**Folding ironing board with a rest for the hot iron**

**Who and why**
- For households without a laundry room. One adult takes the board from behind a door, irons, and puts it away again.

**Use**
- Ironing surface at least 1,100 × 330 mm. Replacement covers for tops up to 1,350 × 430 mm must fit.
- Working height adjustable from 700 mm to at least 820 mm, in steps of 20 mm or finer. Top level within 1° at every height.
- Height released with one hand, at 30 N or less.
- Folded thickness at most 100 mm, iron rest aside.
- Mass at most 6.5 kg.

**Loads and duty**
- 250 N from an iron or a palm, anywhere on the full-width part of the top, edges included, without sinking or lasting dents.
- A hot 2 kg iron (20 N) parks at one end and must not slide off.
- Opened and folded about 1,000 times in ten years.
- Steam must get away through the top. Storage may be damp.

**Business**
- 150,000 boards a year.
- Cost at the factory gate: 12 euros at most. A plain board that works beats a dearer one with extras.

**The maker**
- A sheet-metal and wire-goods shop.
- It does not cut or sew cloth.
- The final line has hand tools and small presses only: no welding or bending once a piece is painted or plated.

# The design

**1. What the loads ask**

The hard case is 250 N on the edge at the lowest height, where the legs lie flattest and spread hardest. A press on the edge must also fall inside the feet, or the board tips sideways. Steam needs an open top, and the cost aim rules out anything with many pieces round the rim.

**2. Legs: two crossing pairs**

Four separate folding legs would each need a telescope and a lock to change height. Two crossing pairs need one lock. The outer pair hinges under the heel. The inner pair's top runs along the underside on two slides.

- The outer legs measure 475 mm above the pivot and 747 mm below, the inner ones 487 and 766 mm. The ratios agree within 0.2%, so the top stays level.
- The slides travel 215 mm from folded to full height, 824 mm.
- Below the pivot the tubes splay, by 27° and 41°. The outer feet stand 219 mm off the middle and the inner ones 230 mm, outside the top's 188 mm half width.

With 250 N on the edge at the nose end of the full width, one outer foot carries about 200 N, 630 mm from the pivot. Floor friction of 0.3 takes some moment back: (200 × 630 − 60 × 401) / 427 mm³ = 239 MPa in a 25 × 1 mm tube. Mild steel S235 would yield, so the tubes are S355.

**3. Top: a pressed pan on a shallow frame**

Expanded mesh in a tubular rim breathes better, but needs a bent rim, a mesh and welds all round. One 0.5 mm pressed pan does both jobs with a single wire in its edge and no welds there, and the cost aim decides for it. It has 474 vents of 10 mm. Its edge is curled in round a 5 mm steel wire, away from cloth and fingers.

The finished top is 1,265 × 376 mm. Two 36 mm deep rails and three 12 mm deep cross members carry the sheet. The rails open inward and shut the slides in. The leg ends pass 9 mm below the deck, which leaves it room to sag.

**4. Height lock: a tilting plate on a rod**

A rack would need notches every 10 mm to give 20 mm steps at the low end, on a toothed strip as long as the travel. A plain 8 mm rod with one tilting plate gives any height.

- Pull in the rod at 700 mm: 250 N × 1,222 / 962 × cot 32.5° = 500 N. The slides pull away from the lock, so the load cannot buckle the rod.
- The plate's hole is 8.3 mm, and its biting edges lie 3.34 mm apart along the rod. The fulcrum is 22.25 mm above. It locks itself from a friction coefficient of 3.34 / (2 × 22.25) = 0.075.
- Bending above the hole: 500 N × 18.2 mm / 22.9 mm³ = 400 MPa. The plate is hardened C45, which also keeps its edges sharp.
- Lifting the top squares the plate, and the rod slips through without the lever.

**5. One lever for lowering and folding**

A bent 6 mm wire under the top pushes the plate square. The released spring gives 62 N, so the hand pulls 62 × 22.25/30 × 7.8/31 = 12 N before friction, with the top's weight lifted off the lock.

When the legs close, a tooth on the spacer between the inner legs pushes the same plate aside and snaps into its window. One plate thus serves as height lock and folding catch.

**6. A place for the hot iron**

One 5 mm wire forms three loops behind the heel. Their ends turn up, and the side loops stand higher and lean inward, so the iron lies in a cradle. With 20 N at the end of one loop, each of its two wires sees 20 × 179 / 2 / 12.3 mm³ = 146 MPa. The wires pass about 7 mm or more under the rim, so the cover's 3.5 mm corded hem can be tucked in and taken out.

**7. Making 150,000 a year**

- Deck: DC01, pierced, blanked, drawn and trimmed. The rim is curled round its wire after the frame is welded in, because it closes under the cross members' ends.
- Rails: DC01, pre-punched and roll formed, one section for both.
- Cross members, heel member and lock housing: DC01 strip in progressive dies. The rest plate is blanked and the clevis bent on a multi-slide.
- Legs: tube, mandrel bent and pierced. Bends are large and well away from the holes.
- Braces, lever, iron rest and rim wire: CNC-bent wire. The rim wire is zinc plated after bending, because no powder reaches it in the curl. Its ends butt at the middle of the heel, away from the full-width edges.
- Lock plate: blanked, tumbled, reamed, hardened and zinc plated.
- Lock spring: coiled, stress relieved and coated.
- Pins, axle and control rod: cut from drawn rod. The hinge sleeve is sawn from tube.
- Slides and spacers: moulded acetal, with draft and even walls. Feet and grip: moulded TPE that stretches over the steel.
- Pad: foam, cut on a steel-rule die.
- Welded frames are powder coated, and holes allow for the coat. The iron rest is chromed after it is welded to its plate.

**8. Bought**

The sewn cover with its binding, drawstring and ties; rivets; push-on axle caps; M6 penny washers for the feet; and a 4 × 18 mm spring pin.

**9. Order of assembly**

1. Weld the frame under the deck, lay in the rim wire, curl the rim round it and coat.
2. Rivet on the iron rest.
3. Thread the finished lever through the rails. Its holes are 7 mm for 6 mm wire, so the bent crank passes and nothing is bent afterwards. Fit its cap and grip.
4. Fit the lock plate and spring, then feed the rod through from the nose. Its long chamfer squares the plate.
5. Weld and coat each leg pair, then join them with spacers, pivot pin and caps. Add slides and feet.
6. Run the slides in under the rails' tapered nose ends, and fit the hinge pin with its spacers and caps.
7. Slip the clevis over the sliding axle and pin it to the rod.
8. Glue the pad into the cover, lay both on, tuck in the hem, and tie the cords.

**10. Check against the brief**

The model that follows lacks the folding clip asked for below, and whatever the pierced sheet, the edge toward the nose and the heel and the rail notches turn out to need. These hold up its release, and so does the mass unless the buyer accepts it.

- Surface and covers: met, 1,265 × 376 mm, above 1,100 × 330 and within 1,350 × 430 mm.
- Height: met, stepless from below 700 to 824 mm.
- Level within 1°: met by the leg ratios. Their 0.2% is 0.6 mm on the 302 mm above the pivot, and the joints' play is about 0.5 mm each; 1° would take 13 mm over the 750 mm between hinge and slides.
- Release: to be tested. By calculation it takes 12 N before friction with the top's weight lifted off the lock, and more with that weight on it. One hand may not manage both, so the larger pull must be worked out against the 30 N; if it is higher, the handle needs a longer arm.
- Folded thickness: 89 mm without the rest, legs pressed home. Hanging on the catch they drop 3.5 mm at the pivot: 89 + 3.5 × 1,222 / 475 = 98 mm. Whether the joints' play stays within the 2 mm left under 100 has to be worked out; if not, the catch must sit closer.
- Mass: **missed**, about 8.4 kg. The deep rails and third cross member cost weight, and I keep them so that the top does not take a set. Without the 1 mm legs and the wire in the rim it would still be 7.4 kg, and the 250 N needs both. Would the buyer accept that weight?
- 250 N: **missed** as drawn; to be tested once the pierced sheet, the stretches toward the nose and the heel and the notches are worked out. The lock holds by calculation on a dry rod. An oily one gives a friction coefficient of about 0.08 against the 0.075 needed, and a hole of 8.35 mm already asks for 0.078, so the tolerances of hole and rod must be settled first. On the very edge, midway between cross members, the deck alone is estimated to reach its yield, with no margin. The rim is therefore curled round a 5 mm steel wire, whose 3 m weigh 0.5 kg. With the skirt and 20 mm of deck beside it, the edge has a section modulus of about 165 mm³ and sees 250 × 252 / 4 / 165 = 95 MPa between cross members, where DC01 may yield from 140 MPa. Ahead of the first cross member, with none toward the nose, the edge may still yield. So may it behind the last one, where the heel member stops some 40 mm short of the rim. A rail's notch corners may also yield locally. For a palm on the 0.5 mm sheet between its supports there is no sum yet: sag and stress among the vents are still to be calculated. On a floor without grip, a leg with a 0.8 mm wall would pass its 355 MPa, at 200 × 630 / 350 mm³ = 360 MPa; all four have a 1 mm wall, which adds 0.6 kg. With about 20 N of the board's own weight on that foot, it gives 220 × 630 / 427 mm³ = 325 MPa. That is less than a tenth under the limit, so the test must include a slippery floor at 700 mm.
- Iron: met for strength, 146 MPa against the 355 MPa of the S355 wire. Sliding off: to be tested.
- 1,000 cycles: to be tested. The hardened plate will mark the rod's zinc; the rod can be changed once the spring pin is driven out and the legs are taken off.
- Steam and damp: vents and coatings provided, to be tested.
- Cost: not costed; a costing against the 12 euros is due before release. The pressed pan, the single lever and the shared plate serve it.

Two more weak spots. The folded legs have one catch and no second safety. A spring clip on the frame must hold a leg too, should the catch let go. Its place, and a grip that bears the legs' weight yet gives way to a hand, have to be worked out. And about 170 N straight down on the nose tip at full height, by estimate (83 N × 530 / 253), lifts the heel feet. The slides stop just above the 820 mm asked for this reason: at 908 mm the nose feet would stand some 75 mm further from the tip, and about 120 N would do it. If a palm leaning there still lifts the heel, the nose must be cut back.

design.py (build123d, millimetres) builds the pieces and their assembly, and ends with product, the parts list, where each made piece names the folder of its shop programs. Its other words: bodies: what moves as one, the first standing still; joins: how the copies of a body hold; joints: a tree, each at 0 in the pose drawn; after: joints that move first; holds_by: the pair that keeps a setting, or hand, or load; lifted: off the floor for this move; stops: copies that meet at the end of a range; loops: pins that close a linkage; followers: pushed along until they touch; springs: their two ends; order: each copy with the way it comes from, and how far; show: about six seconds of the product at work; in_place: wound, tied or threaded where it sits; carries: the load of its use; yearly: how many are made in a year; spec: the ratings, loads, sizes and flows of such a product; turn: leaves its place by turning.

FILE: design.py
"""Folding ironing board: pressed steel top, crossing tube legs, stepless rod lock, wire iron rest."""
from math import acos, asin, atan, cos, degrees, hypot, radians, sin, sqrt, tan

from build123d import *


def sind(angle):
    return sin(radians(angle))


def cosd(angle):
    return cos(radians(angle))


def tand(angle):
    return tan(radians(angle))


# Top. x runs from the legs' pivot toward the heel; the outline's corners are (x, y, radius).
HEIGHT, HALF_WIDTH = 820, 188
HALF_OUTLINE = [(452, 0, 900), (427, 180, 35), (290, HALF_WIDTH, 1200), (-480, HALF_WIDTH, 450), (-680, 134, 1000), (-810, 80, 45), (-826, 0, 200)]
OUTLINE = HALF_OUTLINE + [(x, -y, r) for x, y, r in HALF_OUTLINE[-2:0:-1]]
EDGE_DEPTH, SHOULDER_R = 20, 8
CLOTH, PAD_T = 0.5, 3
HEM, SEAM, CORD_D, KNOT_GAP = 16, 8, 2.5, 30
TIES_X, TIE_DROP, TIE_HOLE = (-200, 220), 10, 6
DECK_T, CURL_R, CURL_WRAP = 0.5, 3, 270
RIM_SQUEEZE = 0.05
RIM_WIRE_D = 2 * (CURL_R - DECK_T) + RIM_SQUEEZE  # the curl closes tight on it
VENT_D, VENT_PITCH, VENT_MARGIN = 10, 24, 22
VENT_ROWS = (-156, -132, -108, -60, -36, -12, 12, 36, 60, 108, 132, 156)
DECK_Z = HEIGHT - CLOTH - PAD_T - DECK_T  # the deck's underside
DECK_R = SHOULDER_R - CLOTH - PAD_T  # outside, where the deck turns down into its skirt
RIM_DEPTH = EDGE_DEPTH - CLOTH - (HEIGHT - DECK_Z)
CORD_DROP = EDGE_DEPTH - CLOTH + CORD_D / 2
EDGE_PLANE = Plane.YZ.shift_origin((0, -HALF_WIDTH, 0))  # across the top's edge: x inward, y up

# Frame under the deck; drops are measured down from the deck
FRAME_T, FRAME_R = 0.8, 1
RAIL_Y, RAIL_FROM, RAIL_TO = 92, -760, 400
RAIL_H, RAIL_FLANGE, RAIL_LIP = 36, 20, 10
LIP_FROM, RAIL_TIP = -630, 10  # ahead of the slides' track the rails taper up into the rim
CROSS_T, CROSS_W, CROSS_H, REAR_CROSS_X, NOTCH_PLAY = 1, 38, 12, 150, 0.2
CROSS_HALF = HALF_WIDTH - CLOTH - DECK_R  # the members carry the deck right to its shoulder; the rim is curled in under their ends
SEAT, SEAT_R, SEAT_H, SEAT_SLOT = (22, 30), 3, 3, (6, 16)  # pressed down in the cross member, for the lock housing
PILOT_D, CROSS_PILOT_Y = 5, 140
HEEL_T, HEEL_L, HEEL_FLANGE, HEEL_LIP = 1.2, 278, 14, 9
AXLE_DROP = 27
AXLE_Z = DECK_Z - AXLE_DROP

# Legs
TUBE_D, LEG_BEND_R, PIVOT_Z = 25, 150, 487.4
TUBE_WALL, LEG_HEAD = 1, 13  # the head is the tube past its top hole
FOOT_L, FOOT_WALL, FOOT_R = 35, 2, 6
FOOT_FLOOR, FOOT_SQUEEZE = 6, 0.4
WASHER_T, WASHER_HOLE = 1.5, 6.4  # standard M6 x 25 penny washer between tube and foot
RING_R, RING_H, RINGS_IN = 1, 0.25, (5, 12)  # grip rings in the feet and the lever's grip
BRACE_D, WIRE_BEND_R = 5, 9
SPACER_D, SPACER_BORE, DRAFT = 14, 8.5, 0.5
PIN_D, PIN_HOLE, END_PLAY, CHAMFER = 8, 8.5, 0.35, 0.5
AXLE_D, WELD_PLAY = 10, 0.3
SLEEVE_D, SLEEVE_WALL, SLEEVE_HALF = 12, 1.8, 79.8
SLIDE_L, SLIDE_W, SLIDE_WALL, SLIDE_R = 36, 12, 2, 3
SLIDE_PLAY, SLIDE_BORE = 0.3, 10.4
FOLDED_ANGLE, HIGHEST_ANGLE = 2.05, 39.7  # outer legs to the deck; the highest sets the top at 824

# Height lock; the plate's sizes run down from its fulcrum
ROD_D, ROD_L, ROD_LEAD = 8, 540, 1.5
CLEVIS_T, CLEVIS_W, CLEVIS_L, CLEVIS_R, CLEVIS_PIN_AT = 1.5, 24, 24, 5.3, 15
SPRING_PIN_D, SPRING_PIN_L, SPRING_PIN_WALL, SPRING_PIN_CHAMFER, SPRING_PIN_SLOT = 4, 18, 0.8, 0.75, 0.48  # ISO 8752
PLATE_T, PLATE_W, PLATE_L, PLATE_R = 2.5, 22, 52, 1.5
PLATE_HOLE = 8.3  # reamed: its size sets the angle at which the plate bites
TONGUE_W, TONGUE_UP, PLATE_SHOULDER = 12, 3.5, 2
HOUSING_T, HOUSING_L, HOUSING_W = 1.5, 32, 26
HOUSING_HOLE, HOUSING_SLOT = 9, (3.2, 13.6)  # the holes leave the loaded rod room to bow
SPRING_WIRE, SPRING_D, SPRING_COILS, SPRING_FREE = 1.4, 11.8, 4, 18.5  # light enough for the legs to open by their own weight
LEVER_D, LEVER_HOLE, LEVER_SWING = 6, 7, 60  # the holes are wide enough to thread the finished crank through
CRANK_THROW, CRANK_ANGLE = 9, 20
HANDLE_INSET, HANDLE_KNEE_Y, HANDLE_L, HANDLE_DROOP = 2, 122, 48, 25
GRIP_L, GRIP_WALL, GRIP_SQUEEZE = 36, 2, 0.3

# Catch for the folded legs
TOOTH_TIP, TOOTH_UNDER, TOOTH_OVER, TOOTH_LAND, TOOTH_W = 14, 4, 5, 1, 4  # the plate's end lands on the ramp, wherever play puts it
SADDLE_L, SADDLE_T, SADDLE_WRAP = 50, 2.2, 45
CATCH_AHEAD, CATCH_DROP, CATCH_WINDOW = 16.5, 3.5, (11, 12)

# Standard push-on caps for plain axles: axle, diameter, height
PIN_CAP, LEVER_CAP = (PIN_D, 16, 6.3), (LEVER_D, 15, 7)
CAP_SHEET, CAP_REACH, CAP_BITE = 0.4, 4, 0.1

# Iron rest: three loops on a slope; the side loops stand higher and lean inward
REST_D, REST_BEND_R, REST_SLOPE, REST_KINK = 5, 8, 15.5, (557, 0, 813)
LOOP_R, LOOP_RISE, LOOP_STRAIGHT = 27, 30, 14
LOOP_PITCH, LOOP_LIFT, LOOP_LEAN = 108, 7, 23
REST_EDGE_SLOPE = 18  # the two outermost wires dip further under the rim, where the cover's corded hem must pass
REST_PLATE_T, REST_PLATE_H, CORNER_R = 3, 24, 3
REST_PLATE_DROP, REST_BRIDGE_DROP = 12, 9
RIVET_D, RIVET_HOLE, RIVET_HEAD, RIVET_DROPS = 4, 4.2, (7, 2.4), (20, 29)  # below the rim, where the rivet set reaches them
RIVETS = [(n * LOOP_PITCH / 2, -RIVET_DROPS[n % 2]) for n in range(-2, 3)]  # staggered, one between each two wires
REST_PLATE_X = RAIL_TO + HEEL_T
REST_AT = Vector(REST_PLATE_X + REST_PLATE_T + REST_D / 2, 0, DECK_Z)


class Pair:
    """A pair of legs: y off the middle, pivot to knee, splay angle, knee to the foot's sole, half span of the brace, diameter of the top tie."""

    def __init__(self, y, knee, splay, shin, span, tie):
        self.y, self.knee, self.splay, self.shin, self.span = y, knee, splay, shin, span
        self.top_hole = tie + WELD_PLAY
        lower = knee + (shin - FOOT_R) * cosd(splay)
        self.angle = 45
        for _ in range(3):  # the slope at which the foot's rounded edge meets the floor
            foot = FOOT_R + (TUBE_D / 2 + FOOT_WALL - FOOT_R) * sqrt(1 - (sind(self.angle) * cosd(splay)) ** 2)
            self.angle = degrees(asin((PIVOT_Z - foot) / lower))
        self.upper = (AXLE_Z - PIVOT_Z) / sind(self.angle)
        self.legs = [Rot(flip, 0, 0) * Pos(0, y, 0) for flip in (0, 180)]
        self.feet = [leg * Pos(knee, 0, 0) * Rot(0, 0, splay) * Pos(shin, 0, 0) * Rot(0, -90, 0) for leg in self.legs]
        self.brace = Pos(knee + (TUBE_D / 2 + (span - y) * cosd(splay)) / sind(splay), 0, 0)


OUTER = Pair(y=66, knee=452, splay=27, shin=337, span=80, tie=SLEEVE_D)
INNER = Pair(y=30, knee=540, splay=41, shin=305, span=70, tie=AXLE_D)
HINGE_X = OUTER.upper * cosd(OUTER.angle)


def slide_x(angle):
    """Where the sliding axle stands when the outer legs make this angle with the deck."""
    return HINGE_X - OUTER.upper * cosd(angle) - sqrt(INNER.upper**2 - (OUTER.upper * sind(angle)) ** 2)


def crossing(angle):
    """The angle between the two pairs of legs at that setting."""
    return angle + degrees(asin(OUTER.upper * sind(angle) / INNER.upper))


SLIDE_X = slide_x(OUTER.angle)
SLIDE_Y = RAIL_Y - FRAME_T - SLIDE_PLAY
AXLE_HALF = SLIDE_Y - SLIDE_WALL - END_PLAY
SPACER_L = OUTER.y - INNER.y - TUBE_D - 2 * END_PLAY
PIVOT_CAP_Y, RAIL_CAP_Y = OUTER.y + TUBE_D / 2 + END_PLAY, RAIL_Y + END_PLAY
ROD_FROM = AXLE_D / 2 + END_PLAY  # from the sliding axle, which pushes on the rod's end when the top is raised

FULCRUM_Z = DECK_Z - SEAT_H - CROSS_T - HOUSING_T / 2
LOCK_ARM = FULCRUM_Z - AXLE_Z  # long enough to lock itself at a friction coefficient of 0.08, as on an oily rod
PLATE_TILT = degrees(acos(ROD_D / hypot(PLATE_HOLE, PLATE_T)) - atan(PLATE_T / PLATE_HOLE))  # the hole's edges bite the rod
CATCH_ARM = LOCK_ARM + OUTER.upper * sind(FOLDED_ANGLE)  # fulcrum down to the folded pivot
FULCRUM_X = HINGE_X - OUTER.upper * cosd(FOLDED_ANGLE) + CATCH_AHEAD
CRANK_REST = HOUSING_T + LEVER_D / 2 - HOUSING_L / 2  # on the housing's front wall: clear of the plate, so that it can always bite
CRANK_STROKE = 2 * CRANK_THROW * sind(LEVER_SWING / 2)
CRANK_END = (CRANK_REST + CRANK_STROKE, LOCK_ARM + CRANK_THROW * cosd(LEVER_SWING / 2))  # from the fulcrum, with the lever pulled
LEVER_X = FULCRUM_X + CRANK_REST + CRANK_STROKE / 2
PLATE_SWING = PLATE_TILT + degrees(atan(CRANK_END[0] / CRANK_END[1]) + asin((LEVER_D + PLATE_T) / 2 / hypot(*CRANK_END)))
HOUSING_H = HOUSING_T / 2 + CATCH_ARM - SPACER_D / 2
SPRING_FROM = FULCRUM_X - (LOCK_ARM - SPRING_D / 2) * tand(PLATE_TILT) + PLATE_T / 2 / cosd(PLATE_TILT)
SPRING_TO = FULCRUM_X + HOUSING_L / 2 - HOUSING_T
CROSS_X = (slide_x(HIGHEST_ANGLE) + (SLIDE_L + CROSS_W) / 2, FULCRUM_X, REAR_CROSS_X)  # the first stops the slides, the second carries the lock
RAIL_NOTCH = (CROSS_W + 2 * NOTCH_PLAY, 2 * (CROSS_H + NOTCH_PLAY), FRAME_T / 2)  # about the rail's top
RAIL_TAPER = [(RAIL_FROM, -RAIL_TIP), (LIP_FROM, FRAME_R + FRAME_T - RAIL_H)]
RAIL_HOLES = [(HINGE_X, AXLE_DROP, PIN_HOLE), (LEVER_X, AXLE_DROP, LEVER_HOLE), *[(x, TIE_DROP, TIE_HOLE) for x in TIES_X]]


def outline(inset=0):
    """The top in plan, made smaller all round by inset."""
    with BuildSketch(mode=Mode.PRIVATE) as plan:
        Polygon(*[c[:2] for c in OUTLINE], align=None)
        for x, y, r in OUTLINE:
            fillet(plan.vertices().sort_by_distance((x, y, 0))[0], r)
        if inset:
            offset(amount=-inset)
    return plan.face()


def vents():
    """Steam holes in staggered rows, clear of the rails, the cross members and the rim."""
    field = outline(VENT_MARGIN)
    first, last = RAIL_TO - VENT_PITCH // 2, HALF_OUTLINE[-1][0]
    spots = [(x - row % 2 * VENT_PITCH / 2, y) for row, y in enumerate(VENT_ROWS) for x in range(first, last, -VENT_PITCH)]
    return [(x, y) for x, y in spots if field.is_inside((x, y)) and all(abs(x - cross) > (CROSS_W + VENT_D) / 2 for cross in CROSS_X)]


def bent(path, d, wall=0, lead=0):
    """Round wire or tube along a path; lead chamfers its ends."""
    with BuildPart() as stock:
        with BuildSketch(Plane(path @ 0, z_dir=path % 0)):
            Circle(d / 2)
            if wall:
                Circle(d / 2 - wall, mode=Mode.SUBTRACT)
        sweep(path=path)
        if lead:
            chamfer([face.edge() for face in stock.faces().filter_by(GeomType.PLANE)], lead)
    return stock.part


def folded(corners, t, r):
    """The section of sheet t thick whose middle runs through these corners, with inside radii r."""
    with BuildSketch(mode=Mode.PRIVATE) as section:
        with BuildLine():
            FilletPolyline(*corners, radius=r + t / 2)
        trace(line_width=t)
    return section.sketch


def make_deck(pierced=True, wrap=CURL_WRAP):
    """Drawn pan, underside on z = 0. The skirt's cut edge is curled in, away from cloth and fingers"""
    mid = DECK_T / 2
    with BuildPart() as deck:
        with BuildSketch(EDGE_PLANE):
            with BuildLine():
                shoulder = JernArc((CLOTH + DECK_R, mid), (-1, 0), DECK_R - mid, 90)
                skirt = Line(shoulder @ 1, (CLOTH + mid, CURL_R - RIM_DEPTH))
                if wrap:
                    JernArc(skirt @ 1, skirt % 1, CURL_R - mid, wrap)
                else:
                    PolarLine(skirt @ 1, (CURL_R - mid) * radians(CURL_WRAP), -90)
            trace(line_width=DECK_T)
        sweep(path=outline().outer_wire())
        with BuildSketch():
            add(outline(CLOTH + DECK_R))
            if pierced:
                with Locations(*vents()):
                    Circle(VENT_D / 2, mode=Mode.SUBTRACT)
        extrude(amount=DECK_T)
    return deck.part


def make_rim_wire():
    """Lies in the deck's curl and stiffens the edge between the cross members"""
    return bent(outline(CLOTH + CURL_R).outer_wire(), RIM_WIRE_D)


def make_pad():
    with BuildPart() as pad:
        extrude(outline(SHOULDER_R), PAD_T, dir=(0, 0, 1))
    return pad.part


def make_cover():
    """Cloth, top face on z = 0, drawn under the rim."""
    mid, under_r = CLOTH / 2, CLOTH + CURL_R
    with BuildPart() as cover:
        with BuildSketch(EDGE_PLANE):
            with BuildLine():
                shoulder = JernArc((SHOULDER_R, -mid), (-1, 0), SHOULDER_R - mid, 90)
                side = Line(shoulder @ 1, (mid, under_r - EDGE_DEPTH))
                under = JernArc(side @ 1, side % 1, under_r - mid, 90)
                Line(under @ 1, (HEM, mid - EDGE_DEPTH))
            trace(line_width=CLOTH)
        sweep(path=outline().outer_wire())
        extrude(outline(SHOULDER_R), CLOTH, dir=(0, 0, -1))
    return cover.part


def make_binding():
    """Tape folded round the drawstring and sewn to both faces of the cover's edge"""
    with BuildPart() as binding:
        with BuildSketch(EDGE_PLANE):
            with Locations((HEM + CORD_D / 2, (CLOTH - 2 * EDGE_DEPTH) / 2)):
                Rectangle(SEAM + CORD_D / 2, 3 * CLOTH, align=(Align.MAX, Align.CENTER))
            with Locations((HEM + CORD_D / 2, -CORD_DROP)):
                Circle(CORD_D / 2 + CLOTH)
                Circle(CORD_D / 2, mode=Mode.SUBTRACT)
            with Locations((HEM, -EDGE_DEPTH)):
                Rectangle(SEAM, CLOTH, align=(Align.MAX, Align.MIN), mode=Mode.SUBTRACT)
        sweep(path=outline().outer_wire())
        with Locations((HALF_OUTLINE[0][0] - HEM, 0, -EDGE_DEPTH)):  # open at the heel, where the cord is drawn and knotted
            Box(KNOT_GAP, KNOT_GAP, KNOT_GAP, mode=Mode.SUBTRACT)
    return binding.part


def make_drawstring():
    """Lies in the binding"""
    return bent(outline(HEM + CORD_D / 2).outer_wire(), CORD_D)


def make_tie():
    """Sewn to the binding on both sides and led through the rails"""
    on_hem, edge = CLOTH + CORD_D / 2 - RIM_DEPTH, HALF_WIDTH - HEM - CORD_D
    half = [(0, HALF_WIDTH - HEM + SEAM, on_hem), (0, edge, on_hem), (0, RAIL_Y, -TIE_DROP)]
    with BuildLine() as path:
        FilletPolyline(*half, *[(x, -y, z) for x, y, z in reversed(half)], radius=WIRE_BEND_R)
    return bent(path.wire(), CORD_D)


def make_rail(side):
    """Channel along x, web outside on y = 0, open toward the middle; side -1 is the near one"""
    mid = FRAME_T / 2
    corners = [(RAIL_FLANGE, -mid), (mid, -mid), (mid, mid - RAIL_H), (RAIL_LIP, mid - RAIL_H)]
    with BuildPart() as rail:
        with BuildSketch(Plane.YZ.offset(RAIL_FROM)):
            add(folded([(-side * y, z) for y, z in corners], FRAME_T, FRAME_R))
        extrude(amount=RAIL_TO - RAIL_FROM)
        with BuildSketch(Plane.XZ):
            Polygon((RAIL_FROM, -RAIL_H), (LIP_FROM, -RAIL_H), *RAIL_TAPER[::-1], align=None)
            with Locations(*[(x, 0) for x in CROSS_X]):
                RectangleRounded(*RAIL_NOTCH)
            for x, drop, d in RAIL_HOLES:
                with Locations((x, -drop)):
                    Circle(d / 2)
        extrude(amount=RAIL_FLANGE, both=True, mode=Mode.SUBTRACT)
    return rail.part


def make_near_rail():
    return make_rail(-1)


def make_far_rail():
    return make_rail(1)


def channel(half, depth, t, r):
    """The section of an upturned channel with its back's top at 0."""
    x = half - t / 2
    return folded([(-x, -depth), (-x, -t / 2), (x, -t / 2), (x, -depth)], t, r)


def make_cross_member():
    """Channel let into both rails, from rim to rim; the deck lies on its back and is spot welded to it"""
    with BuildPart() as member:
        with BuildSketch(Plane.XZ):
            add(channel(CROSS_W / 2, CROSS_H, CROSS_T, FRAME_R))
        extrude(amount=CROSS_HALF, both=True)
        chamfer(member.edges().filter_by(Axis.X).group_by(Axis.Z)[0], CURL_R)
        for drop, mode in ((SEAT_H + CROSS_T, Mode.ADD), (SEAT_H, Mode.SUBTRACT)):
            with BuildSketch(Plane.XY.offset(-drop)):
                RectangleRounded(*SEAT, SEAT_R)
            extrude(amount=SEAT_H, taper=-45, mode=mode)
        with BuildSketch():
            RectangleRounded(*SEAT_SLOT, FRAME_R)  # room for the lock plate's tongue
            with GridLocations(0, 2 * CROSS_PILOT_Y, 1, 2):
                Circle(PILOT_D / 2)
        extrude(amount=-CROSS_H, mode=Mode.SUBTRACT)
    return member.part


def make_heel_member():
    """Z section from the deck to the rails' lips, which carries the iron rest"""
    mid = HEEL_T / 2
    with BuildPart() as member:
        with BuildSketch(Plane.XZ):
            add(folded([(-HEEL_LIP, -RAIL_H - mid), (mid, -RAIL_H - mid), (mid, -mid), (HEEL_FLANGE, -mid)], HEEL_T, FRAME_R))
        extrude(amount=HEEL_L / 2, both=True)
        with BuildSketch(Plane.YZ):
            with Locations(*RIVETS):
                Circle(RIVET_HOLE / 2)
        extrude(amount=HEEL_T, mode=Mode.SUBTRACT)
    return member.part


def leg_path(pair):
    with BuildLine() as path:
        shin = pair.shin - FOOT_FLOOR - WASHER_T
        end = (pair.knee + shin * cosd(pair.splay), shin * sind(pair.splay))
        FilletPolyline((-pair.upper - LEG_HEAD, 0), (pair.knee, 0), end, radius=LEG_BEND_R)
    return path.wire()


def make_leg(pair):
    """Tube along x with the pivot hole at the origin, splayed toward +y."""
    with BuildPart() as leg:
        add(bent(leg_path(pair), TUBE_D, TUBE_WALL))
        with BuildSketch(Plane.XZ):
            Circle(PIN_HOLE / 2)
            with Locations((-pair.upper, 0)):
                Circle(pair.top_hole / 2)
        extrude(amount=TUBE_D, both=True, mode=Mode.SUBTRACT)
    return leg.part


def make_outer_leg():
    return make_leg(OUTER)


def make_inner_leg():
    return make_leg(INNER)


def brace_path(pair):
    """A V whose ends butt square on the splayed tubes."""
    with BuildLine() as path:
        FilletPolyline((0, -pair.span), (pair.span * tand(pair.splay), 0), (0, pair.span), radius=WIRE_BEND_R)
    return path.wire()


def make_outer_brace():
    return bent(brace_path(OUTER), BRACE_D)


def make_inner_brace():
    return bent(brace_path(INNER), BRACE_D)


def soft_cap(on_d, length, wall, floor, edge_r, squeeze):
    """A sleeve closed at z = 0, whose ringed bore stretches over the steel."""
    with BuildPart() as cap:
        with BuildSketch():
            Circle(on_d / 2 + wall)
        extrude(amount=length, taper=-DRAFT)
        fillet(cap.edges().sort_by(Axis.Z)[0], edge_r)
        with BuildSketch(Plane.XY.offset(floor)):
            Circle((on_d - squeeze) / 2)
        extrude(amount=length, mode=Mode.SUBTRACT)
        chamfer(cap.faces().sort_by(Axis.Z)[-1].inner_wires()[0].edges(), CHAMFER)
        with Locations(*[(0, 0, length - depth) for depth in RINGS_IN]):
            Torus((on_d - squeeze) / 2 - RING_H + RING_R, RING_R)
    return cap.part


def make_foot():
    return soft_cap(TUBE_D, FOOT_L, FOOT_WALL, FOOT_FLOOR, FOOT_R, FOOT_SQUEEZE)


def make_foot_washer():
    """Keeps the tube's end from cutting through the foot"""
    with BuildPart() as washer:
        Cylinder(TUBE_D / 2, WASHER_T, align=(Align.CENTER, Align.CENTER, Align.MIN))
        Hole(WASHER_HOLE / 2)
    return washer.part


def make_grip():
    return soft_cap(LEVER_D, GRIP_L, GRIP_WALL, GRIP_WALL, GRIP_WALL, GRIP_SQUEEZE)


def rod(d, half, lead=CHAMFER):
    """Cut rod along y with chamfered ends."""
    with BuildPart() as cut:
        with BuildSketch(Plane.XZ):
            Circle(d / 2)
        extrude(amount=half, both=True)
        chamfer(cut.edges().filter_by(GeomType.CIRCLE), lead)
    return cut.part


def make_pivot_pin():
    return rod(PIN_D, PIVOT_CAP_Y + CAP_REACH)


def make_hinge_pin():
    return rod(PIN_D, RAIL_CAP_Y + CAP_REACH)


def make_sliding_axle():
    return rod(AXLE_D, AXLE_HALF)

def make_hinge_sleeve():
    """Ties the outer legs' tops together and turns on the hinge pin"""
    with BuildPart() as sleeve:
        with BuildSketch(Plane.XZ):
            Circle(SLEEVE_D / 2)
            Circle(SLEEVE_D / 2 - SLEEVE_WALL, mode=Mode.SUBTRACT)
        extrude(amount=SLEEVE_HALF, both=True)
    return sleeve.part


def make_spacer():
    with BuildPart() as spacer:
        with BuildSketch():
            Circle(SPACER_D / 2)
        extrude(amount=SPACER_L / 2, both=True, taper=DRAFT)
        Hole(SPACER_BORE / 2)
    return spacer.part


SADDLE_EDGE = INNER.y - TUBE_D / 2 * cosd(SADDLE_WRAP)


def make_centre_spacer():
    """Sits between the inner legs without play; the lock plate catches its tooth when the board is folded."""
    ramp = TOOTH_UNDER + TOOTH_OVER - TOOTH_LAND
    with BuildPart() as spacer:
        with BuildSketch(Plane.YZ):  # a long saddle on the near leg keeps it from turning
            with Locations((0, INNER.y)):
                Circle(TUBE_D / 2 + SADDLE_T)
        extrude(amount=SADDLE_L / 2, both=True, taper=DRAFT)
        split(bisect_by=Plane.XY.offset(SADDLE_EDGE), keep=Keep.BOTTOM)
        Cylinder(SPACER_D / 2, 2 * SADDLE_EDGE)
        with BuildSketch(Plane.YZ):
            with Locations(((TOOTH_OVER - TOOTH_UNDER) / 2, 0)):
                Rectangle(TOOTH_OVER + TOOTH_UNDER, TOOTH_W)
        extrude(amount=TOOTH_TIP, taper=DRAFT)
        chamfer(spacer.edges(Select.LAST).filter_by(Axis.Z).group_by(Axis.X)[-1].sort_by(Axis.Y)[-1], ramp)  # pushes the plate aside
        with BuildSketch(Plane.YZ):
            with GridLocations(0, 2 * INNER.y, 1, 2):
                Circle(TUBE_D / 2)
        extrude(amount=SADDLE_L, both=True, mode=Mode.SUBTRACT)
        with BuildSketch():
            Circle(SPACER_BORE / 2)
        extrude(amount=INNER.y, both=True, taper=-DRAFT, mode=Mode.SUBTRACT)
    return spacer.part

def make_slide():
    """A cored shoe, back on z = 0 against the rail's web, with a blind bearing for the axle"""
    height = RAIL_H - 2 * (FRAME_T + SLIDE_PLAY)
    middle, boss_r = AXLE_DROP - RAIL_H / 2, SLIDE_BORE / 2 + SLIDE_WALL
    with BuildPart() as slide:
        with BuildSketch(Plane.XY.offset(SLIDE_W)):
            with Locations((0, middle)):
                RectangleRounded(SLIDE_L, height, SLIDE_R)
        extrude(amount=-SLIDE_W, taper=DRAFT)
        chamfer(slide.edges().group_by(Axis.Z)[0], FRAME_R)
        with BuildSketch(Plane.XY.offset(SLIDE_W)):
            with Locations((0, middle)):
                RectangleRounded(SLIDE_L - 2 * SLIDE_WALL, height - 2 * SLIDE_WALL, SLIDE_R - SLIDE_WALL)
        extrude(amount=SLIDE_WALL - SLIDE_W, taper=DRAFT, mode=Mode.SUBTRACT)
        fillet(slide.edges(Select.LAST).group_by(Axis.Z)[0], SLIDE_WALL / 4)
        with BuildSketch(Plane.XY.offset(SLIDE_WALL)):
            Circle(boss_r)
            Rectangle(boss_r, boss_r, align=(Align.CENTER, Align.MAX))
            with Locations((0, middle)):
                Rectangle(SLIDE_WALL, height - SLIDE_R)  # the rib that carries the top
        extrude(amount=SLIDE_W - SLIDE_WALL, taper=DRAFT)
        with BuildSketch(Plane.XY.offset(SLIDE_WALL)):
            Circle(SLIDE_BORE / 2)
        extrude(amount=SLIDE_W, taper=-DRAFT, mode=Mode.SUBTRACT)
    return slide.part


def make_control_rod():
    """Straight along y, with a cross hole for the clevis; its long chamfer squares the lock plate on the way in"""
    with BuildPart() as control:
        add(rod(ROD_D, ROD_L / 2, ROD_LEAD))
        with Locations((0, CLEVIS_PIN_AT - ROD_FROM - ROD_L / 2)):
            Hole(SPRING_PIN_D / 2)
    return control.part


def make_clevis():
    """A strap round the sliding axle, which lies on y; it is pinned to the control rod"""
    mid_r = CLEVIS_R + CLEVIS_T / 2
    with BuildPart() as clevis:
        with BuildSketch(Plane.XZ):
            with BuildLine():
                upper = Line((CLEVIS_L, mid_r), (0, mid_r))
                turn = JernArc(upper @ 1, upper % 1, mid_r, 180)
                Line(turn @ 1, (CLEVIS_L, -mid_r))
            trace(line_width=CLEVIS_T)
        extrude(amount=CLEVIS_W / 2, both=True)
        with Locations((CLEVIS_PIN_AT, 0)):
            Hole(SPRING_PIN_D / 2)
    return clevis.part


def make_spring_pin():
    with BuildPart() as pin:
        with Locations((0, 0, -SPRING_PIN_L / 2)):
            Cylinder(SPRING_PIN_D / 2, SPRING_PIN_L)
            chamfer(pin.edges().filter_by(GeomType.CIRCLE), SPRING_PIN_CHAMFER, 0.5 * SPRING_PIN_WALL)
            Cylinder(SPRING_PIN_D / 2 - SPRING_PIN_WALL, SPRING_PIN_L, mode=Mode.SUBTRACT)
        with Locations((0, -SPRING_PIN_D / 2, -SPRING_PIN_L / 2)):
            Box(SPRING_PIN_SLOT, SPRING_PIN_D, SPRING_PIN_L, mode=Mode.SUBTRACT)
    return pin.part


def make_lock_housing():
    """Guides the rod and seats the spring; its front wall stops the lever at rest and the folded legs"""
    with BuildPart() as housing:
        with BuildSketch(Plane.XZ):
            add(channel(HOUSING_L / 2, HOUSING_H, HOUSING_T, FRAME_R))
        extrude(amount=HOUSING_W / 2, both=True)
        with BuildSketch():
            RectangleRounded(*HOUSING_SLOT, HOUSING_T / 2)
        extrude(amount=-HOUSING_T, mode=Mode.SUBTRACT)
        with Locations(Plane.YZ.shift_origin((0, 0, -HOUSING_T / 2 - LOCK_ARM))):
            Hole(HOUSING_HOLE / 2)
    return housing.part


PLATE_HOLE_AT = LOCK_ARM / cosd(PLATE_TILT)
PLATE_WINDOW_AT = (CATCH_ARM + TOOTH_UNDER + CATCH_DROP) / cosd(PLATE_TILT) - CATCH_WINDOW[1] / 2
PLATE_HALF = [(PLATE_W / 2, -PLATE_L), (PLATE_W / 2, -PLATE_SHOULDER), (TONGUE_W / 2, -PLATE_SHOULDER), (TONGUE_W / 2, TONGUE_UP)]
PLATE_OUTLINE = PLATE_HALF + [(-x, y) for x, y in reversed(PLATE_HALF)]


def make_lock_plate():
    """Rocks on its tongue at the origin and cocks on the rod; the window is the catch for the folded legs"""
    with BuildPart() as plate:
        with BuildSketch() as blank:
            Polygon(*PLATE_OUTLINE, align=None)
            fillet(blank.vertices(), PLATE_R)
            with Locations((0, -PLATE_HOLE_AT)):
                Circle(PLATE_HOLE / 2, mode=Mode.SUBTRACT)
            with Locations((0, -PLATE_WINDOW_AT)):
                RectangleRounded(*CATCH_WINDOW, PLATE_R, mode=Mode.SUBTRACT)
        extrude(amount=PLATE_T / 2, both=True)
    return plate.part


def make_lock_spring():
    """The coil's envelope at its fitted length"""
    with BuildPart() as spring:
        with BuildSketch():
            Circle(SPRING_D / 2)
            Circle(SPRING_D / 2 - SPRING_WIRE, mode=Mode.SUBTRACT)
        extrude(amount=SPRING_TO - SPRING_FROM)
    return spring.part


HANDLE_STOP = (FULCRUM_X - LEVER_X + (CROSS_W - CROSS_T) / 2, AXLE_DROP - CROSS_H - LEVER_D / 2)  # under the cross member's rear edge
HANDLE_REST = LEVER_SWING - degrees(atan(HANDLE_STOP[1] / HANDLE_STOP[0]))
HANDLE_Y = RAIL_Y - HANDLE_INSET + WIRE_BEND_R  # the handle's bend begins in the far web, and so keeps the lever from sliding in
HANDLE_KNEE = Vector(hypot(*HANDLE_STOP), HANDLE_KNEE_Y, 0).rotate(Axis.Y, HANDLE_REST)
HANDLE_WAY = Vector(0, cosd(HANDLE_DROOP), -sind(HANDLE_DROOP)).rotate(Axis.Y, HANDLE_REST)
CRANK_WAY = Vector(0, 0, -1).rotate(Axis.Y, LEVER_SWING / 2)
CRANK_DEPTH = CRANK_THROW + WIRE_BEND_R * (1 / cosd(CRANK_ANGLE) - 1)
CRANK_HALF = CRANK_DEPTH / tand(CRANK_ANGLE)


def lever_path():
    """Straight end, V crank under the rod, and a handle on the far side that droops out toward the rim."""
    with BuildLine() as path:
        FilletPolyline((0, -RAIL_CAP_Y - CAP_REACH, 0), (0, -CRANK_HALF, 0), CRANK_WAY * CRANK_DEPTH, (0, CRANK_HALF, 0), (0, HANDLE_Y, 0),
                       (HANDLE_KNEE.X, HANDLE_Y, HANDLE_KNEE.Z), HANDLE_KNEE, HANDLE_KNEE + HANDLE_WAY * HANDLE_L, radius=WIRE_BEND_R)
    return path.wire()


def make_release_lever():
    return bent(lever_path(), LEVER_D, lead=CHAMFER)


def rest_path():
    """One wire: three loops with upturned ends, linked by upright bridges under the heel."""
    slope = Location(Vector(REST_KINK) - REST_AT, (0, -REST_SLOPE, 0))
    rise = Vector(cosd(LOOP_RISE), 0, sind(LOOP_RISE))
    strands, crowns = [], []
    for side in (-1, 0, 1):
        loop = Plane(slope * Pos(0, side * LOOP_PITCH, abs(side) * LOOP_LIFT) * Rot(side * LOOP_LEAN, 0, 0))
        crowns.append(loop.from_local_coords(rise * (LOOP_STRAIGHT + LOOP_R)))
        for edge in (-1, 1):
            kink, end = (loop.from_local_coords(Vector(0, edge * LOOP_R, 0) + rise * run) for run in (0, LOOP_STRAIGHT))
            knee = kink - Vector(1, 0, tand(REST_EDGE_SLOPE if edge == side else REST_SLOPE)) * kink.X
            top = Vector(0, knee.Y, -REST_PLATE_DROP if edge == side else -REST_BRIDGE_DROP)
            strands.append([end, kink, knee, top][::edge])
    runs = [strands[0], strands[1] + strands[2], strands[3] + strands[4], strands[5]]
    with BuildLine() as path:
        FilletPolyline(*runs[0], radius=REST_BEND_R)
        for before, crown, run in zip(runs, crowns, runs[1:]):
            ThreePointArc(before[-1], crown, run[0])
            FilletPolyline(*run, radius=REST_BEND_R)
    return path.wire()


def make_iron_rest():
    return bent(rest_path(), REST_D)


def make_rest_plate():
    """The rest is projection welded to it and plated with it"""
    with BuildPart() as plate:
        with BuildSketch():
            with Locations((0, -REST_PLATE_DROP - REST_PLATE_H / 2)):
                RectangleRounded(HEEL_L, REST_PLATE_H, CORNER_R)
            with Locations(*RIVETS):
                Circle(RIVET_HOLE / 2, mode=Mode.SUBTRACT)
        extrude(amount=REST_PLATE_T)
    return plate.part


def make_rivet():
    grip, (head_d, head_h) = HEEL_T + REST_PLATE_T, RIVET_HEAD
    with BuildPart() as rivet:
        with BuildSketch(Plane.XZ):
            with BuildLine():
                Polyline((0, head_h), (0, -grip / 2), (RIVET_D / 2, -grip / 2), (RIVET_D / 2, 0), (head_d / 2, 0))
                TangentArc((0, head_h), (head_d / 2, 0), tangent=(1, 0))
            make_face()
        revolve(axis=Axis.Z)
        mirror(about=Plane.XY.offset(-grip / 2))
    return rivet.part


def push_on_cap(axle, d, h):
    """Domed push-on cap. Its toothed spring washer, on z = 0, is drawn plain and in one with the dome"""
    with BuildPart() as cap:
        Cylinder(d / 2, h, align=(Align.CENTER, Align.CENTER, Align.MIN))
        fillet(cap.edges().sort_by(Axis.Z)[-1], h - 2 * CAP_SHEET)
        with BuildSketch(Plane.XY.offset(CAP_SHEET)):
            Circle(d / 2 - CAP_SHEET)
        room = extrude(amount=h - 2 * CAP_SHEET, mode=Mode.PRIVATE)
        add(room.fillet(h - 3 * CAP_SHEET, [room.edges().sort_by(Axis.Z)[-1]]), mode=Mode.SUBTRACT)
        Cylinder((axle - CAP_BITE) / 2, 2 * CAP_SHEET, mode=Mode.SUBTRACT)
    return cap.part


def make_pin_cap():
    return push_on_cap(*PIN_CAP)


def make_lever_cap():
    return push_on_cap(*LEVER_CAP)


def both_sides(x, y, z):
    """Places at -y and +y whose z axes point outward; with y negative, inward."""
    return [Pos(x, 0, z) * Rot(0, 0, turn) * Pos(0, -y, 0) * Rot(90, 0, 0) for turn in (0, 180)]


if __name__ == "__main__":
    outer = Location((0, 0, PIVOT_Z), (0, 180 - OUTER.angle, 0))
    inner = Location((0, 0, PIVOT_Z), (0, INNER.angle, 0))
    lever = Pos(LEVER_X, 0, AXLE_Z)
    grip_end = Plane(HANDLE_KNEE + HANDLE_WAY * (HANDLE_L + GRIP_WALL), z_dir=-HANDLE_WAY).location
    feet = [legs * place for legs, pair in ((outer, OUTER), (inner, INNER)) for place in pair.feet]
    outer_leg, inner_leg, foot, washer, tie = make_outer_leg(), make_inner_leg(), make_foot(), make_foot_washer(), make_tie()
    cross_member, spacer, slide, rivet, pin_cap = make_cross_member(), make_spacer(), make_slide(), make_rivet(), make_pin_cap()
    assembly = Compound(children=[
        Pos(0, 0, DECK_Z) * make_deck(),  # Deck-1
        Pos(0, 0, DECK_Z + CURL_R - RIM_DEPTH) * make_rim_wire(),  # Rim wire-1
        Pos(0, 0, DECK_Z + DECK_T) * make_pad(),  # Pad-1
        Pos(0, 0, HEIGHT) * make_cover(),  # Cover-1
        Pos(0, 0, HEIGHT) * make_binding(),  # Binding-1
        Pos(0, 0, HEIGHT - CORD_DROP) * make_drawstring(),  # Drawstring-1
        *[Pos(x, 0, DECK_Z) * tie for x in TIES_X],  # Tie
        Pos(0, -RAIL_Y, DECK_Z) * make_near_rail(),  # Near rail-1
        Pos(0, RAIL_Y, DECK_Z) * make_far_rail(),  # Far rail-1
        *[Pos(x, 0, DECK_Z) * cross_member for x in CROSS_X],  # Cross member
        Pos(RAIL_TO, 0, DECK_Z) * make_heel_member(),  # Heel member-1
        Pos(REST_PLATE_X, 0, DECK_Z) * Plane.YZ.location * make_rest_plate(),  # Rest plate-1
        Pos(REST_AT) * make_iron_rest(),  # Iron rest-1
        *[Location((RAIL_TO, y, DECK_Z + z), (0, -90, 0)) * rivet for y, z in RIVETS],  # Rivet
        Pos(FULCRUM_X, 0, FULCRUM_Z + HOUSING_T / 2) * make_lock_housing(),  # Lock housing-1
        Location((FULCRUM_X, 0, FULCRUM_Z), (0, PLATE_TILT, 0)) * Plane.YZ.location * make_lock_plate(),  # Lock plate-1
        Location((SPRING_FROM, 0, AXLE_Z), (0, 90, 0)) * make_lock_spring(),  # Lock spring-1
        lever * make_release_lever(),  # Release lever-1
        lever * grip_end * make_grip(),  # Grip-1
        lever * Location((0, -RAIL_CAP_Y, 0), (90, 0, 0)) * make_lever_cap(),  # Lever cap-1
        Location((SLIDE_X + ROD_FROM + ROD_L / 2, 0, AXLE_Z), (0, 0, -90)) * make_control_rod(),  # Control rod-1
        Pos(SLIDE_X, 0, AXLE_Z) * make_clevis(),  # Clevis-1
        Location((SLIDE_X + CLEVIS_PIN_AT, 0, AXLE_Z + SPRING_PIN_L / 2), (0, 0, 90)) * make_spring_pin(),  # Spring pin-1
        *[outer * place * outer_leg for place in OUTER.legs],  # Outer leg
        *[inner * place * inner_leg for place in INNER.legs],  # Inner leg
        outer * OUTER.brace * make_outer_brace(),  # Outer brace-1
        inner * INNER.brace * make_inner_brace(),  # Inner brace-1
        *[place * foot for place in feet],  # Foot
        *[place * Pos(0, 0, FOOT_FLOOR) * washer for place in feet],  # Foot washer
        Pos(0, 0, PIVOT_Z) * make_pivot_pin(),  # Pivot pin-1
        inner * Rot(90, 0, 0) * make_centre_spacer(),  # Centre spacer-1
        *[place * spacer for place in both_sides(0, (OUTER.y + INNER.y) / 2, PIVOT_Z)],  # Spacer
        *[place * pin_cap for place in both_sides(0, PIVOT_CAP_Y, PIVOT_Z)],  # Pin cap
        Pos(HINGE_X, 0, AXLE_Z) * make_hinge_sleeve(),  # Hinge sleeve-1
        Pos(HINGE_X, 0, AXLE_Z) * make_hinge_pin(),  # Hinge pin-1
        *[place * spacer for place in both_sides(HINGE_X, (SLEEVE_HALF + RAIL_Y - FRAME_T) / 2, AXLE_Z)],  # Spacer
        *[place * pin_cap for place in both_sides(HINGE_X, RAIL_CAP_Y, AXLE_Z)],  # Pin cap
        Pos(SLIDE_X, 0, AXLE_Z) * make_sliding_axle(),  # Sliding axle-1
        *[place * slide for place in both_sides(SLIDE_X, -SLIDE_Y, AXLE_Z)],  # Slide
    ])


def made(name, material, finish, **more):
    return {name: {"folder": name.lower().replace(" ", "_"), "material": material, "finish": finish, **more}}


def put(copies, way, travel):
    return {"put": copies.split(", "), "from": list(way), "travel": travel}


SHEET, STEEL, PIN_STEEL, WHITE = "steel DC01", "mild steel S235", "steel C45", "white paint"
STRONG = "structural steel S355"
NEAR, FAR, UP, DOWN, HEEL, NOSE = (0, -1, 0), (0, 1, 0), (0, 0, 1), (0, 0, -1), (1, 0, 0), (-1, 0, 0)
DOWN_INNER = Vector(cosd(INNER.angle), 0, -sind(INNER.angle))
FOOT_WAYS = [(way * cosd(p.splay) * cosd(p.angle), side * sind(p.splay), -cosd(p.splay) * sind(p.angle)) for p, way in ((OUTER, -1), (INNER, 1)) for side in (1, -1)]
CRANK_RUN = CRANK_THROW / tand(CRANK_ANGLE)
THREADING = [(RAIL_Y - FRAME_T / 2 - CRANK_HALF, 0), (CRANK_RUN, -CRANK_THROW), (2 * (CRANK_HALF - CRANK_RUN), 0), (CRANK_RUN, CRANK_THROW), (2 * RAIL_Y, 0)]
FOLD, RAISE = OUTER.angle - FOLDED_ANGLE, OUTER.angle - HIGHEST_ANGLE

product = {
    "name": "Folding ironing board",
    "yearly": 150000,
    "pieces": {
        **made("Deck", SHEET, WHITE, set=True),
        **made("Rim wire", STEEL, "zinc steel"),
        **made("Pad", "foam", "white foam"),
        **made("Cover", "fabric", "#c4c6c8 fabric"),
        "Binding": {"bought": "cotton bias binding tape 25 mm, 3000 long", "material": "fabric", "finish": "white fabric", "grams": 12},
        "Drawstring": {"bought": "braided polyester cord 2.5 mm, 3350 long", "material": "polyester cord", "finish": "white fabric", "grams": 10},
        "Tie": {"bought": "braided polyester cord 2.5 mm, 500 long", "material": "polyester cord", "finish": "white fabric", "grams": 1.5},
        **made("Near rail", SHEET, WHITE),
        **made("Far rail", SHEET, WHITE),
        **made("Cross member", SHEET, WHITE),
        **made("Heel member", SHEET, WHITE),
        **made("Rest plate", SHEET, "chrome"),
        **made("Iron rest", STRONG, "chrome"),
        "Rivet": {"bought": f"RIVET {RIVET_D}x{HEEL_T + REST_PLATE_T:g}"},
        **made("Lock housing", SHEET, WHITE),
        **made("Lock plate", "steel C45", "zinc steel"),
        **made("Lock spring", "spring steel", "zinc steel"),
        **made("Release lever", STRONG, "zinc steel"),
        "Lever cap": {"bought": "push-on axle cap 6 mm, domed, steel", "material": "spring steel", "finish": "chrome", "grams": 1.1},
        **made("Grip", "TPE", "black plastic"),
        **made("Control rod", PIN_STEEL, "zinc steel"),
        **made("Clevis", SHEET, "zinc steel"),
        "Spring pin": {"bought": "slotted spring pin ISO 8752 4 x 18, heavy duty, 11.24 kN", "material": "spring steel", "finish": "oiled spring steel", "grams": 1.1},
        **made("Outer leg", STRONG, WHITE),
        **made("Inner leg", STRONG, WHITE),
        **made("Outer brace", STEEL, WHITE),
        **made("Inner brace", STEEL, WHITE),
        **made("Foot", "TPE", "black plastic"),
        "Foot washer": {"bought": "large or penny washer M6, 25 x 1.5, zinc steel", "material": "mild steel", "finish": "zinc steel", "grams": 5.4},
        **made("Pivot pin", PIN_STEEL, "zinc steel"),
        **made("Centre spacer", "acetal (POM)", "black plastic"),
        **made("Spacer", "acetal (POM)", "black plastic"),
        "Pin cap": {"bought": "push-on axle cap 8 mm, domed, steel", "material": "spring steel", "finish": "chrome", "grams": 1.5},
        **made("Hinge sleeve", STEEL, WHITE),
        **made("Hinge pin", PIN_STEEL, "zinc steel"),
        **made("Sliding axle", STEEL, WHITE),
        **made("Slide", "acetal (POM)", "black plastic"),
    },

    "bodies": {  # both pins, their caps and the plain spacers are free to turn in the body that has them
        "top": ["Deck-1"],
        "outer legs": ["Outer leg-1", "Outer leg-2", "Outer brace-1", "Hinge sleeve-1", "Foot-1", "Foot-2", "Foot washer-1", "Foot washer-2",
                       "Pivot pin-1", "Pin cap-1", "Pin cap-2", "Spacer-1", "Spacer-2"],
        "inner legs": ["Inner leg-1", "Inner leg-2", "Inner brace-1", "Sliding axle-1", "Foot-3", "Foot-4", "Foot washer-3", "Foot washer-4", "Centre spacer-1"],
        "far slide": ["Slide-1"],
        "near slide": ["Slide-2"],
        "rod": ["Control rod-1", "Clevis-1", "Spring pin-1"],
        "plate": ["Lock plate-1"],
        "lever": ["Release lever-1", "Grip-1", "Lever cap-1"],
    },
    "joins": [
        # spot welds
        *[[copy, "Deck-1", "weld"] for copy in ("Near rail-1", "Far rail-1", "Cross member-1", "Cross member-2", "Cross member-3", "Heel member-1")],
        ["Lock housing-1", "Cross member-2", "weld"],
        ["Heel member-1", "Near rail-1", "weld"], ["Heel member-1", "Far rail-1", "weld"],
        # arc welds
        *[[f"Cross member-{n}", rail, "weld"] for n in (1, 2, 3) for rail in ("Near rail-1", "Far rail-1")],
        *[[tie, f"{leg}-{n}", "weld"] for tie, leg in (("Hinge sleeve-1", "Outer leg"), ("Sliding axle-1", "Inner leg")) for n in (1, 2)],
        # projection welds
        *[[brace, f"{leg}-{n}", "weld"] for brace, leg in (("Outer brace-1", "Outer leg"), ("Inner brace-1", "Inner leg")) for n in (1, 2)],
        ["Iron rest-1", "Rest plate-1", "weld"],
        # the rim is curled tight round its wire
        ["Rim wire-1", "Deck-1", "press"],
        # soft sleeves stretched over the steel
        *[[f"Foot-{n}", leg, "press"] for n, leg in enumerate(("Outer leg-1", "Outer leg-2", "Inner leg-1", "Inner leg-2"), 1)],
        ["Grip-1", "Release lever-1", "press"],
        # the caps hold by spring teeth that bite the pin
        *[[f"Pin cap-{n}", pin, "press"] for n, pin in enumerate(("Pivot pin-1", "Pivot pin-1", "Hinge pin-1", "Hinge pin-1"), 1)],
        ["Lever cap-1", "Release lever-1", "press"],
        ["Spring pin-1", "Control rod-1", "press"], ["Spring pin-1", "Clevis-1", "press"],
        ["Pad-1", "Cover-1", "glue"],  # the foam is laminated to the cloth
        *[[copy, "Binding-1", "sew"] for copy in ("Cover-1", "Tie-1", "Tie-2")], ["Drawstring-1", "Binding-1", "tie"],
    ],

    "joints": [
        # Only lowering and unfolding need the lever, and only folding flat needs the board lifted
        # Folded, the legs are held by the centre spacer's tooth in the lock plate's window and not by the rod
        {"name": "fold", "type": "hinge", "on": "top", "moves": "outer legs", "at": [HINGE_X, 0, AXLE_Z], "axis": FAR, "range": [RAISE, FOLD],
         "after": {"release": LEVER_SWING}, "holds_by": ["Lock plate-1", "Control rod-1"], "lifted": True},
        {"name": "scissor", "type": "hinge", "on": "outer legs", "moves": "inner legs", "at": [0, 0, PIVOT_Z], "axis": FAR,
         "range": [crossing(end) - crossing(OUTER.angle) for end in (FOLDED_ANGLE, HIGHEST_ANGLE)]},
        *[{"name": body, "type": "slide", "on": "top", "moves": body, "at": [SLIDE_X, y, AXLE_Z], "axis": HEEL,
           "range": [slide_x(FOLDED_ANGLE) - SLIDE_X, slide_x(HIGHEST_ANGLE) - SLIDE_X]} for body, y in (("far slide", SLIDE_Y), ("near slide", -SLIDE_Y), ("rod", 0))],
        {"name": "release", "type": "hinge", "on": "top", "moves": "lever", "at": [LEVER_X, 0, AXLE_Z], "axis": NEAR, "range": [0, LEVER_SWING]},
        # The plate has no pin: it hangs on the rod, and its tongue rocks loosely in the housing's slot
        {"name": "lock", "type": "hinge", "on": "top", "moves": "plate", "at": [FULCRUM_X, 0, FULCRUM_Z], "axis": NEAR, "range": [0, PLATE_SWING]},
    ],
    "loops": [{"between": ["inner legs", body], "at": [SLIDE_X, y, AXLE_Z], "axis": FAR} for body, y in (("far slide", AXLE_HALF), ("near slide", -AXLE_HALF), ("rod", 0))],
    "stops": [
        {"joint": "fold", "at": RAISE, "between": ["Slide-1", "Cross member-1"]},
        {"joint": "fold", "at": FOLD, "between": ["Centre spacer-1", "Lock housing-1"]},
        {"joint": "release", "at": 0, "between": ["Release lever-1", "Lock housing-1"]},
        {"joint": "release", "at": LEVER_SWING, "between": ["Release lever-1", "Cross member-2"]},
    ],
    "followers": [{"joint": "lock", "between": ["Lock plate-1", "Release lever-1"], "toward": -1}],
    "springs": [{"copy": "Lock spring-1", "from": ["plate", [SPRING_FROM, 0, AXLE_Z]], "to": ["top", [SPRING_TO, 0, AXLE_Z]]}],
    "order": [
        {"put": ["Cross member-2"]},
        put("Lock housing-1", DOWN, 40),
        put("Near rail-1, Far rail-1", DOWN, 40),
        put("Cross member-1, Cross member-3", UP, 40),
        put("Heel member-1", HEEL, 30),
        put("Rim wire-1", DOWN, 30),
        put("Deck-1", UP, 30),  # then the top is welded, its rim curled round the wire and the whole coated, before anything that moves goes in
        {"group": "rest", "steps": [{"put": ["Rest plate-1"]}, put("Iron rest-1", HEEL, 30)]},
        put("@rest", DOWN, 100),
        put("Rivet-1, Rivet-2, Rivet-3, Rivet-4, Rivet-5", NOSE, 20),
        {"put": ["Release lever-1"], "path": [list(Vector(FAR) * run + CRANK_WAY * drop) for run, drop in THREADING]},  # its crank snakes through the far rail
        put("Lever cap-1", NEAR, 15), put("Grip-1", HANDLE_WAY, 50),
        put("Lock plate-1", Vector(DOWN).rotate(Axis.Y, PLATE_TILT), 50),
        put("Lock spring-1", DOWN, 40),
        put("Control rod-1", NOSE, 320),  # from here on it holds plate and spring, with or without the legs
        *[{"group": f"foot {n}", "steps": [{"put": [f"Foot-{n}"]}, put(f"Foot washer-{n}", -Vector(way), 40)]} for n, way in enumerate(FOOT_WAYS, 1)],
        {"group": "inner pair", "steps": [
            {"put": ["Sliding axle-1"]}, put("Inner leg-1", FAR, 100), put("Inner leg-2", NEAR, 100), put("Inner brace-1", DOWN_INNER, 200)]},
        {"group": "legs", "steps": [
            {"put": ["Hinge sleeve-1"]}, put("Outer leg-1", FAR, 50), put("Outer leg-2", NEAR, 50),
            put("Outer brace-1", (-cosd(OUTER.angle), 0, -sind(OUTER.angle)), 300),
            {**put("@inner pair", DOWN_INNER, 700), "turn": {"at": [0, 0, PIVOT_Z], "axis": list(DOWN_INNER), "angle": 90}},
            {"put": ["Centre spacer-1"], "path": [list(DOWN_INNER * (INNER.knee + SADDLE_L / 2)), list(DOWN_INNER.rotate(Axis.Y, -90) * 200)]},
            put("Spacer-1, Spacer-2", UP, 60),
            put("Pivot pin-1", NEAR, 180), put("Pin cap-1", NEAR, 15), put("Pin cap-2", FAR, 15),
            put("Slide-1", FAR, 20), put("Slide-2", NEAR, 20),
            *[put(f"@foot {n}", way, 50) for n, way in enumerate(FOOT_WAYS, 1)]]},
        # the slides enter under the rails' tapered ends; then the outer legs' tops are swung up to their holes
        {"put": ["@legs"], "turn": {"at": [SLIDE_X, 0, AXLE_Z], "axis": FAR, "angle": 1}, "path": [[-310, 0, 0], [0, 0, -60]]},
        {"put": ["Spacer-3"], "path": [[-60, 0, 0], [0, 60, 0], [0, 0, -60]]},
        {"put": ["Spacer-4"], "path": [[-60, 0, 0], [0, -60, 0], [0, 0, -60]]},
        put("Hinge pin-1", NEAR, 300), put("Pin cap-3", NEAR, 15), put("Pin cap-4", FAR, 15),
        put("Clevis-1", NOSE, 40), put("Spring pin-1", DOWN, 30),
        {"group": "padded cover", "steps": [{"put": ["Pad-1"]}, put("Cover-1", UP, 30), put("Binding-1", DOWN, 10)]},
        put("@padded cover", UP, 60),
        {"put": ["Drawstring-1", "Tie-1", "Tie-2"], "in_place": "tied"},  # the cords come with the cover and are only knotted here
    ],
    "show": [
        {"move": {"release": LEVER_SWING}, "seconds": 0.5},
        {"move": {"fold": FOLD}, "seconds": 2},
        {"move": {"release": 0}, "seconds": 0.5},
        {"move": {"release": LEVER_SWING}, "seconds": 0.5},
        {"move": {"fold": 0}, "seconds": 2},
        {"move": {"release": 0}, "seconds": 0.5},
    ],
    "carries": [{"on": ["Deck-1"], "newtons": 250}, {"on": ["Iron rest-1"], "newtons": 20}],
    "spec": {"size": [1435, 480, 850], "grams": 6500, "work": [{"drive": "release", "by": "finger", "out": "lock", "travel": 7}]},
}
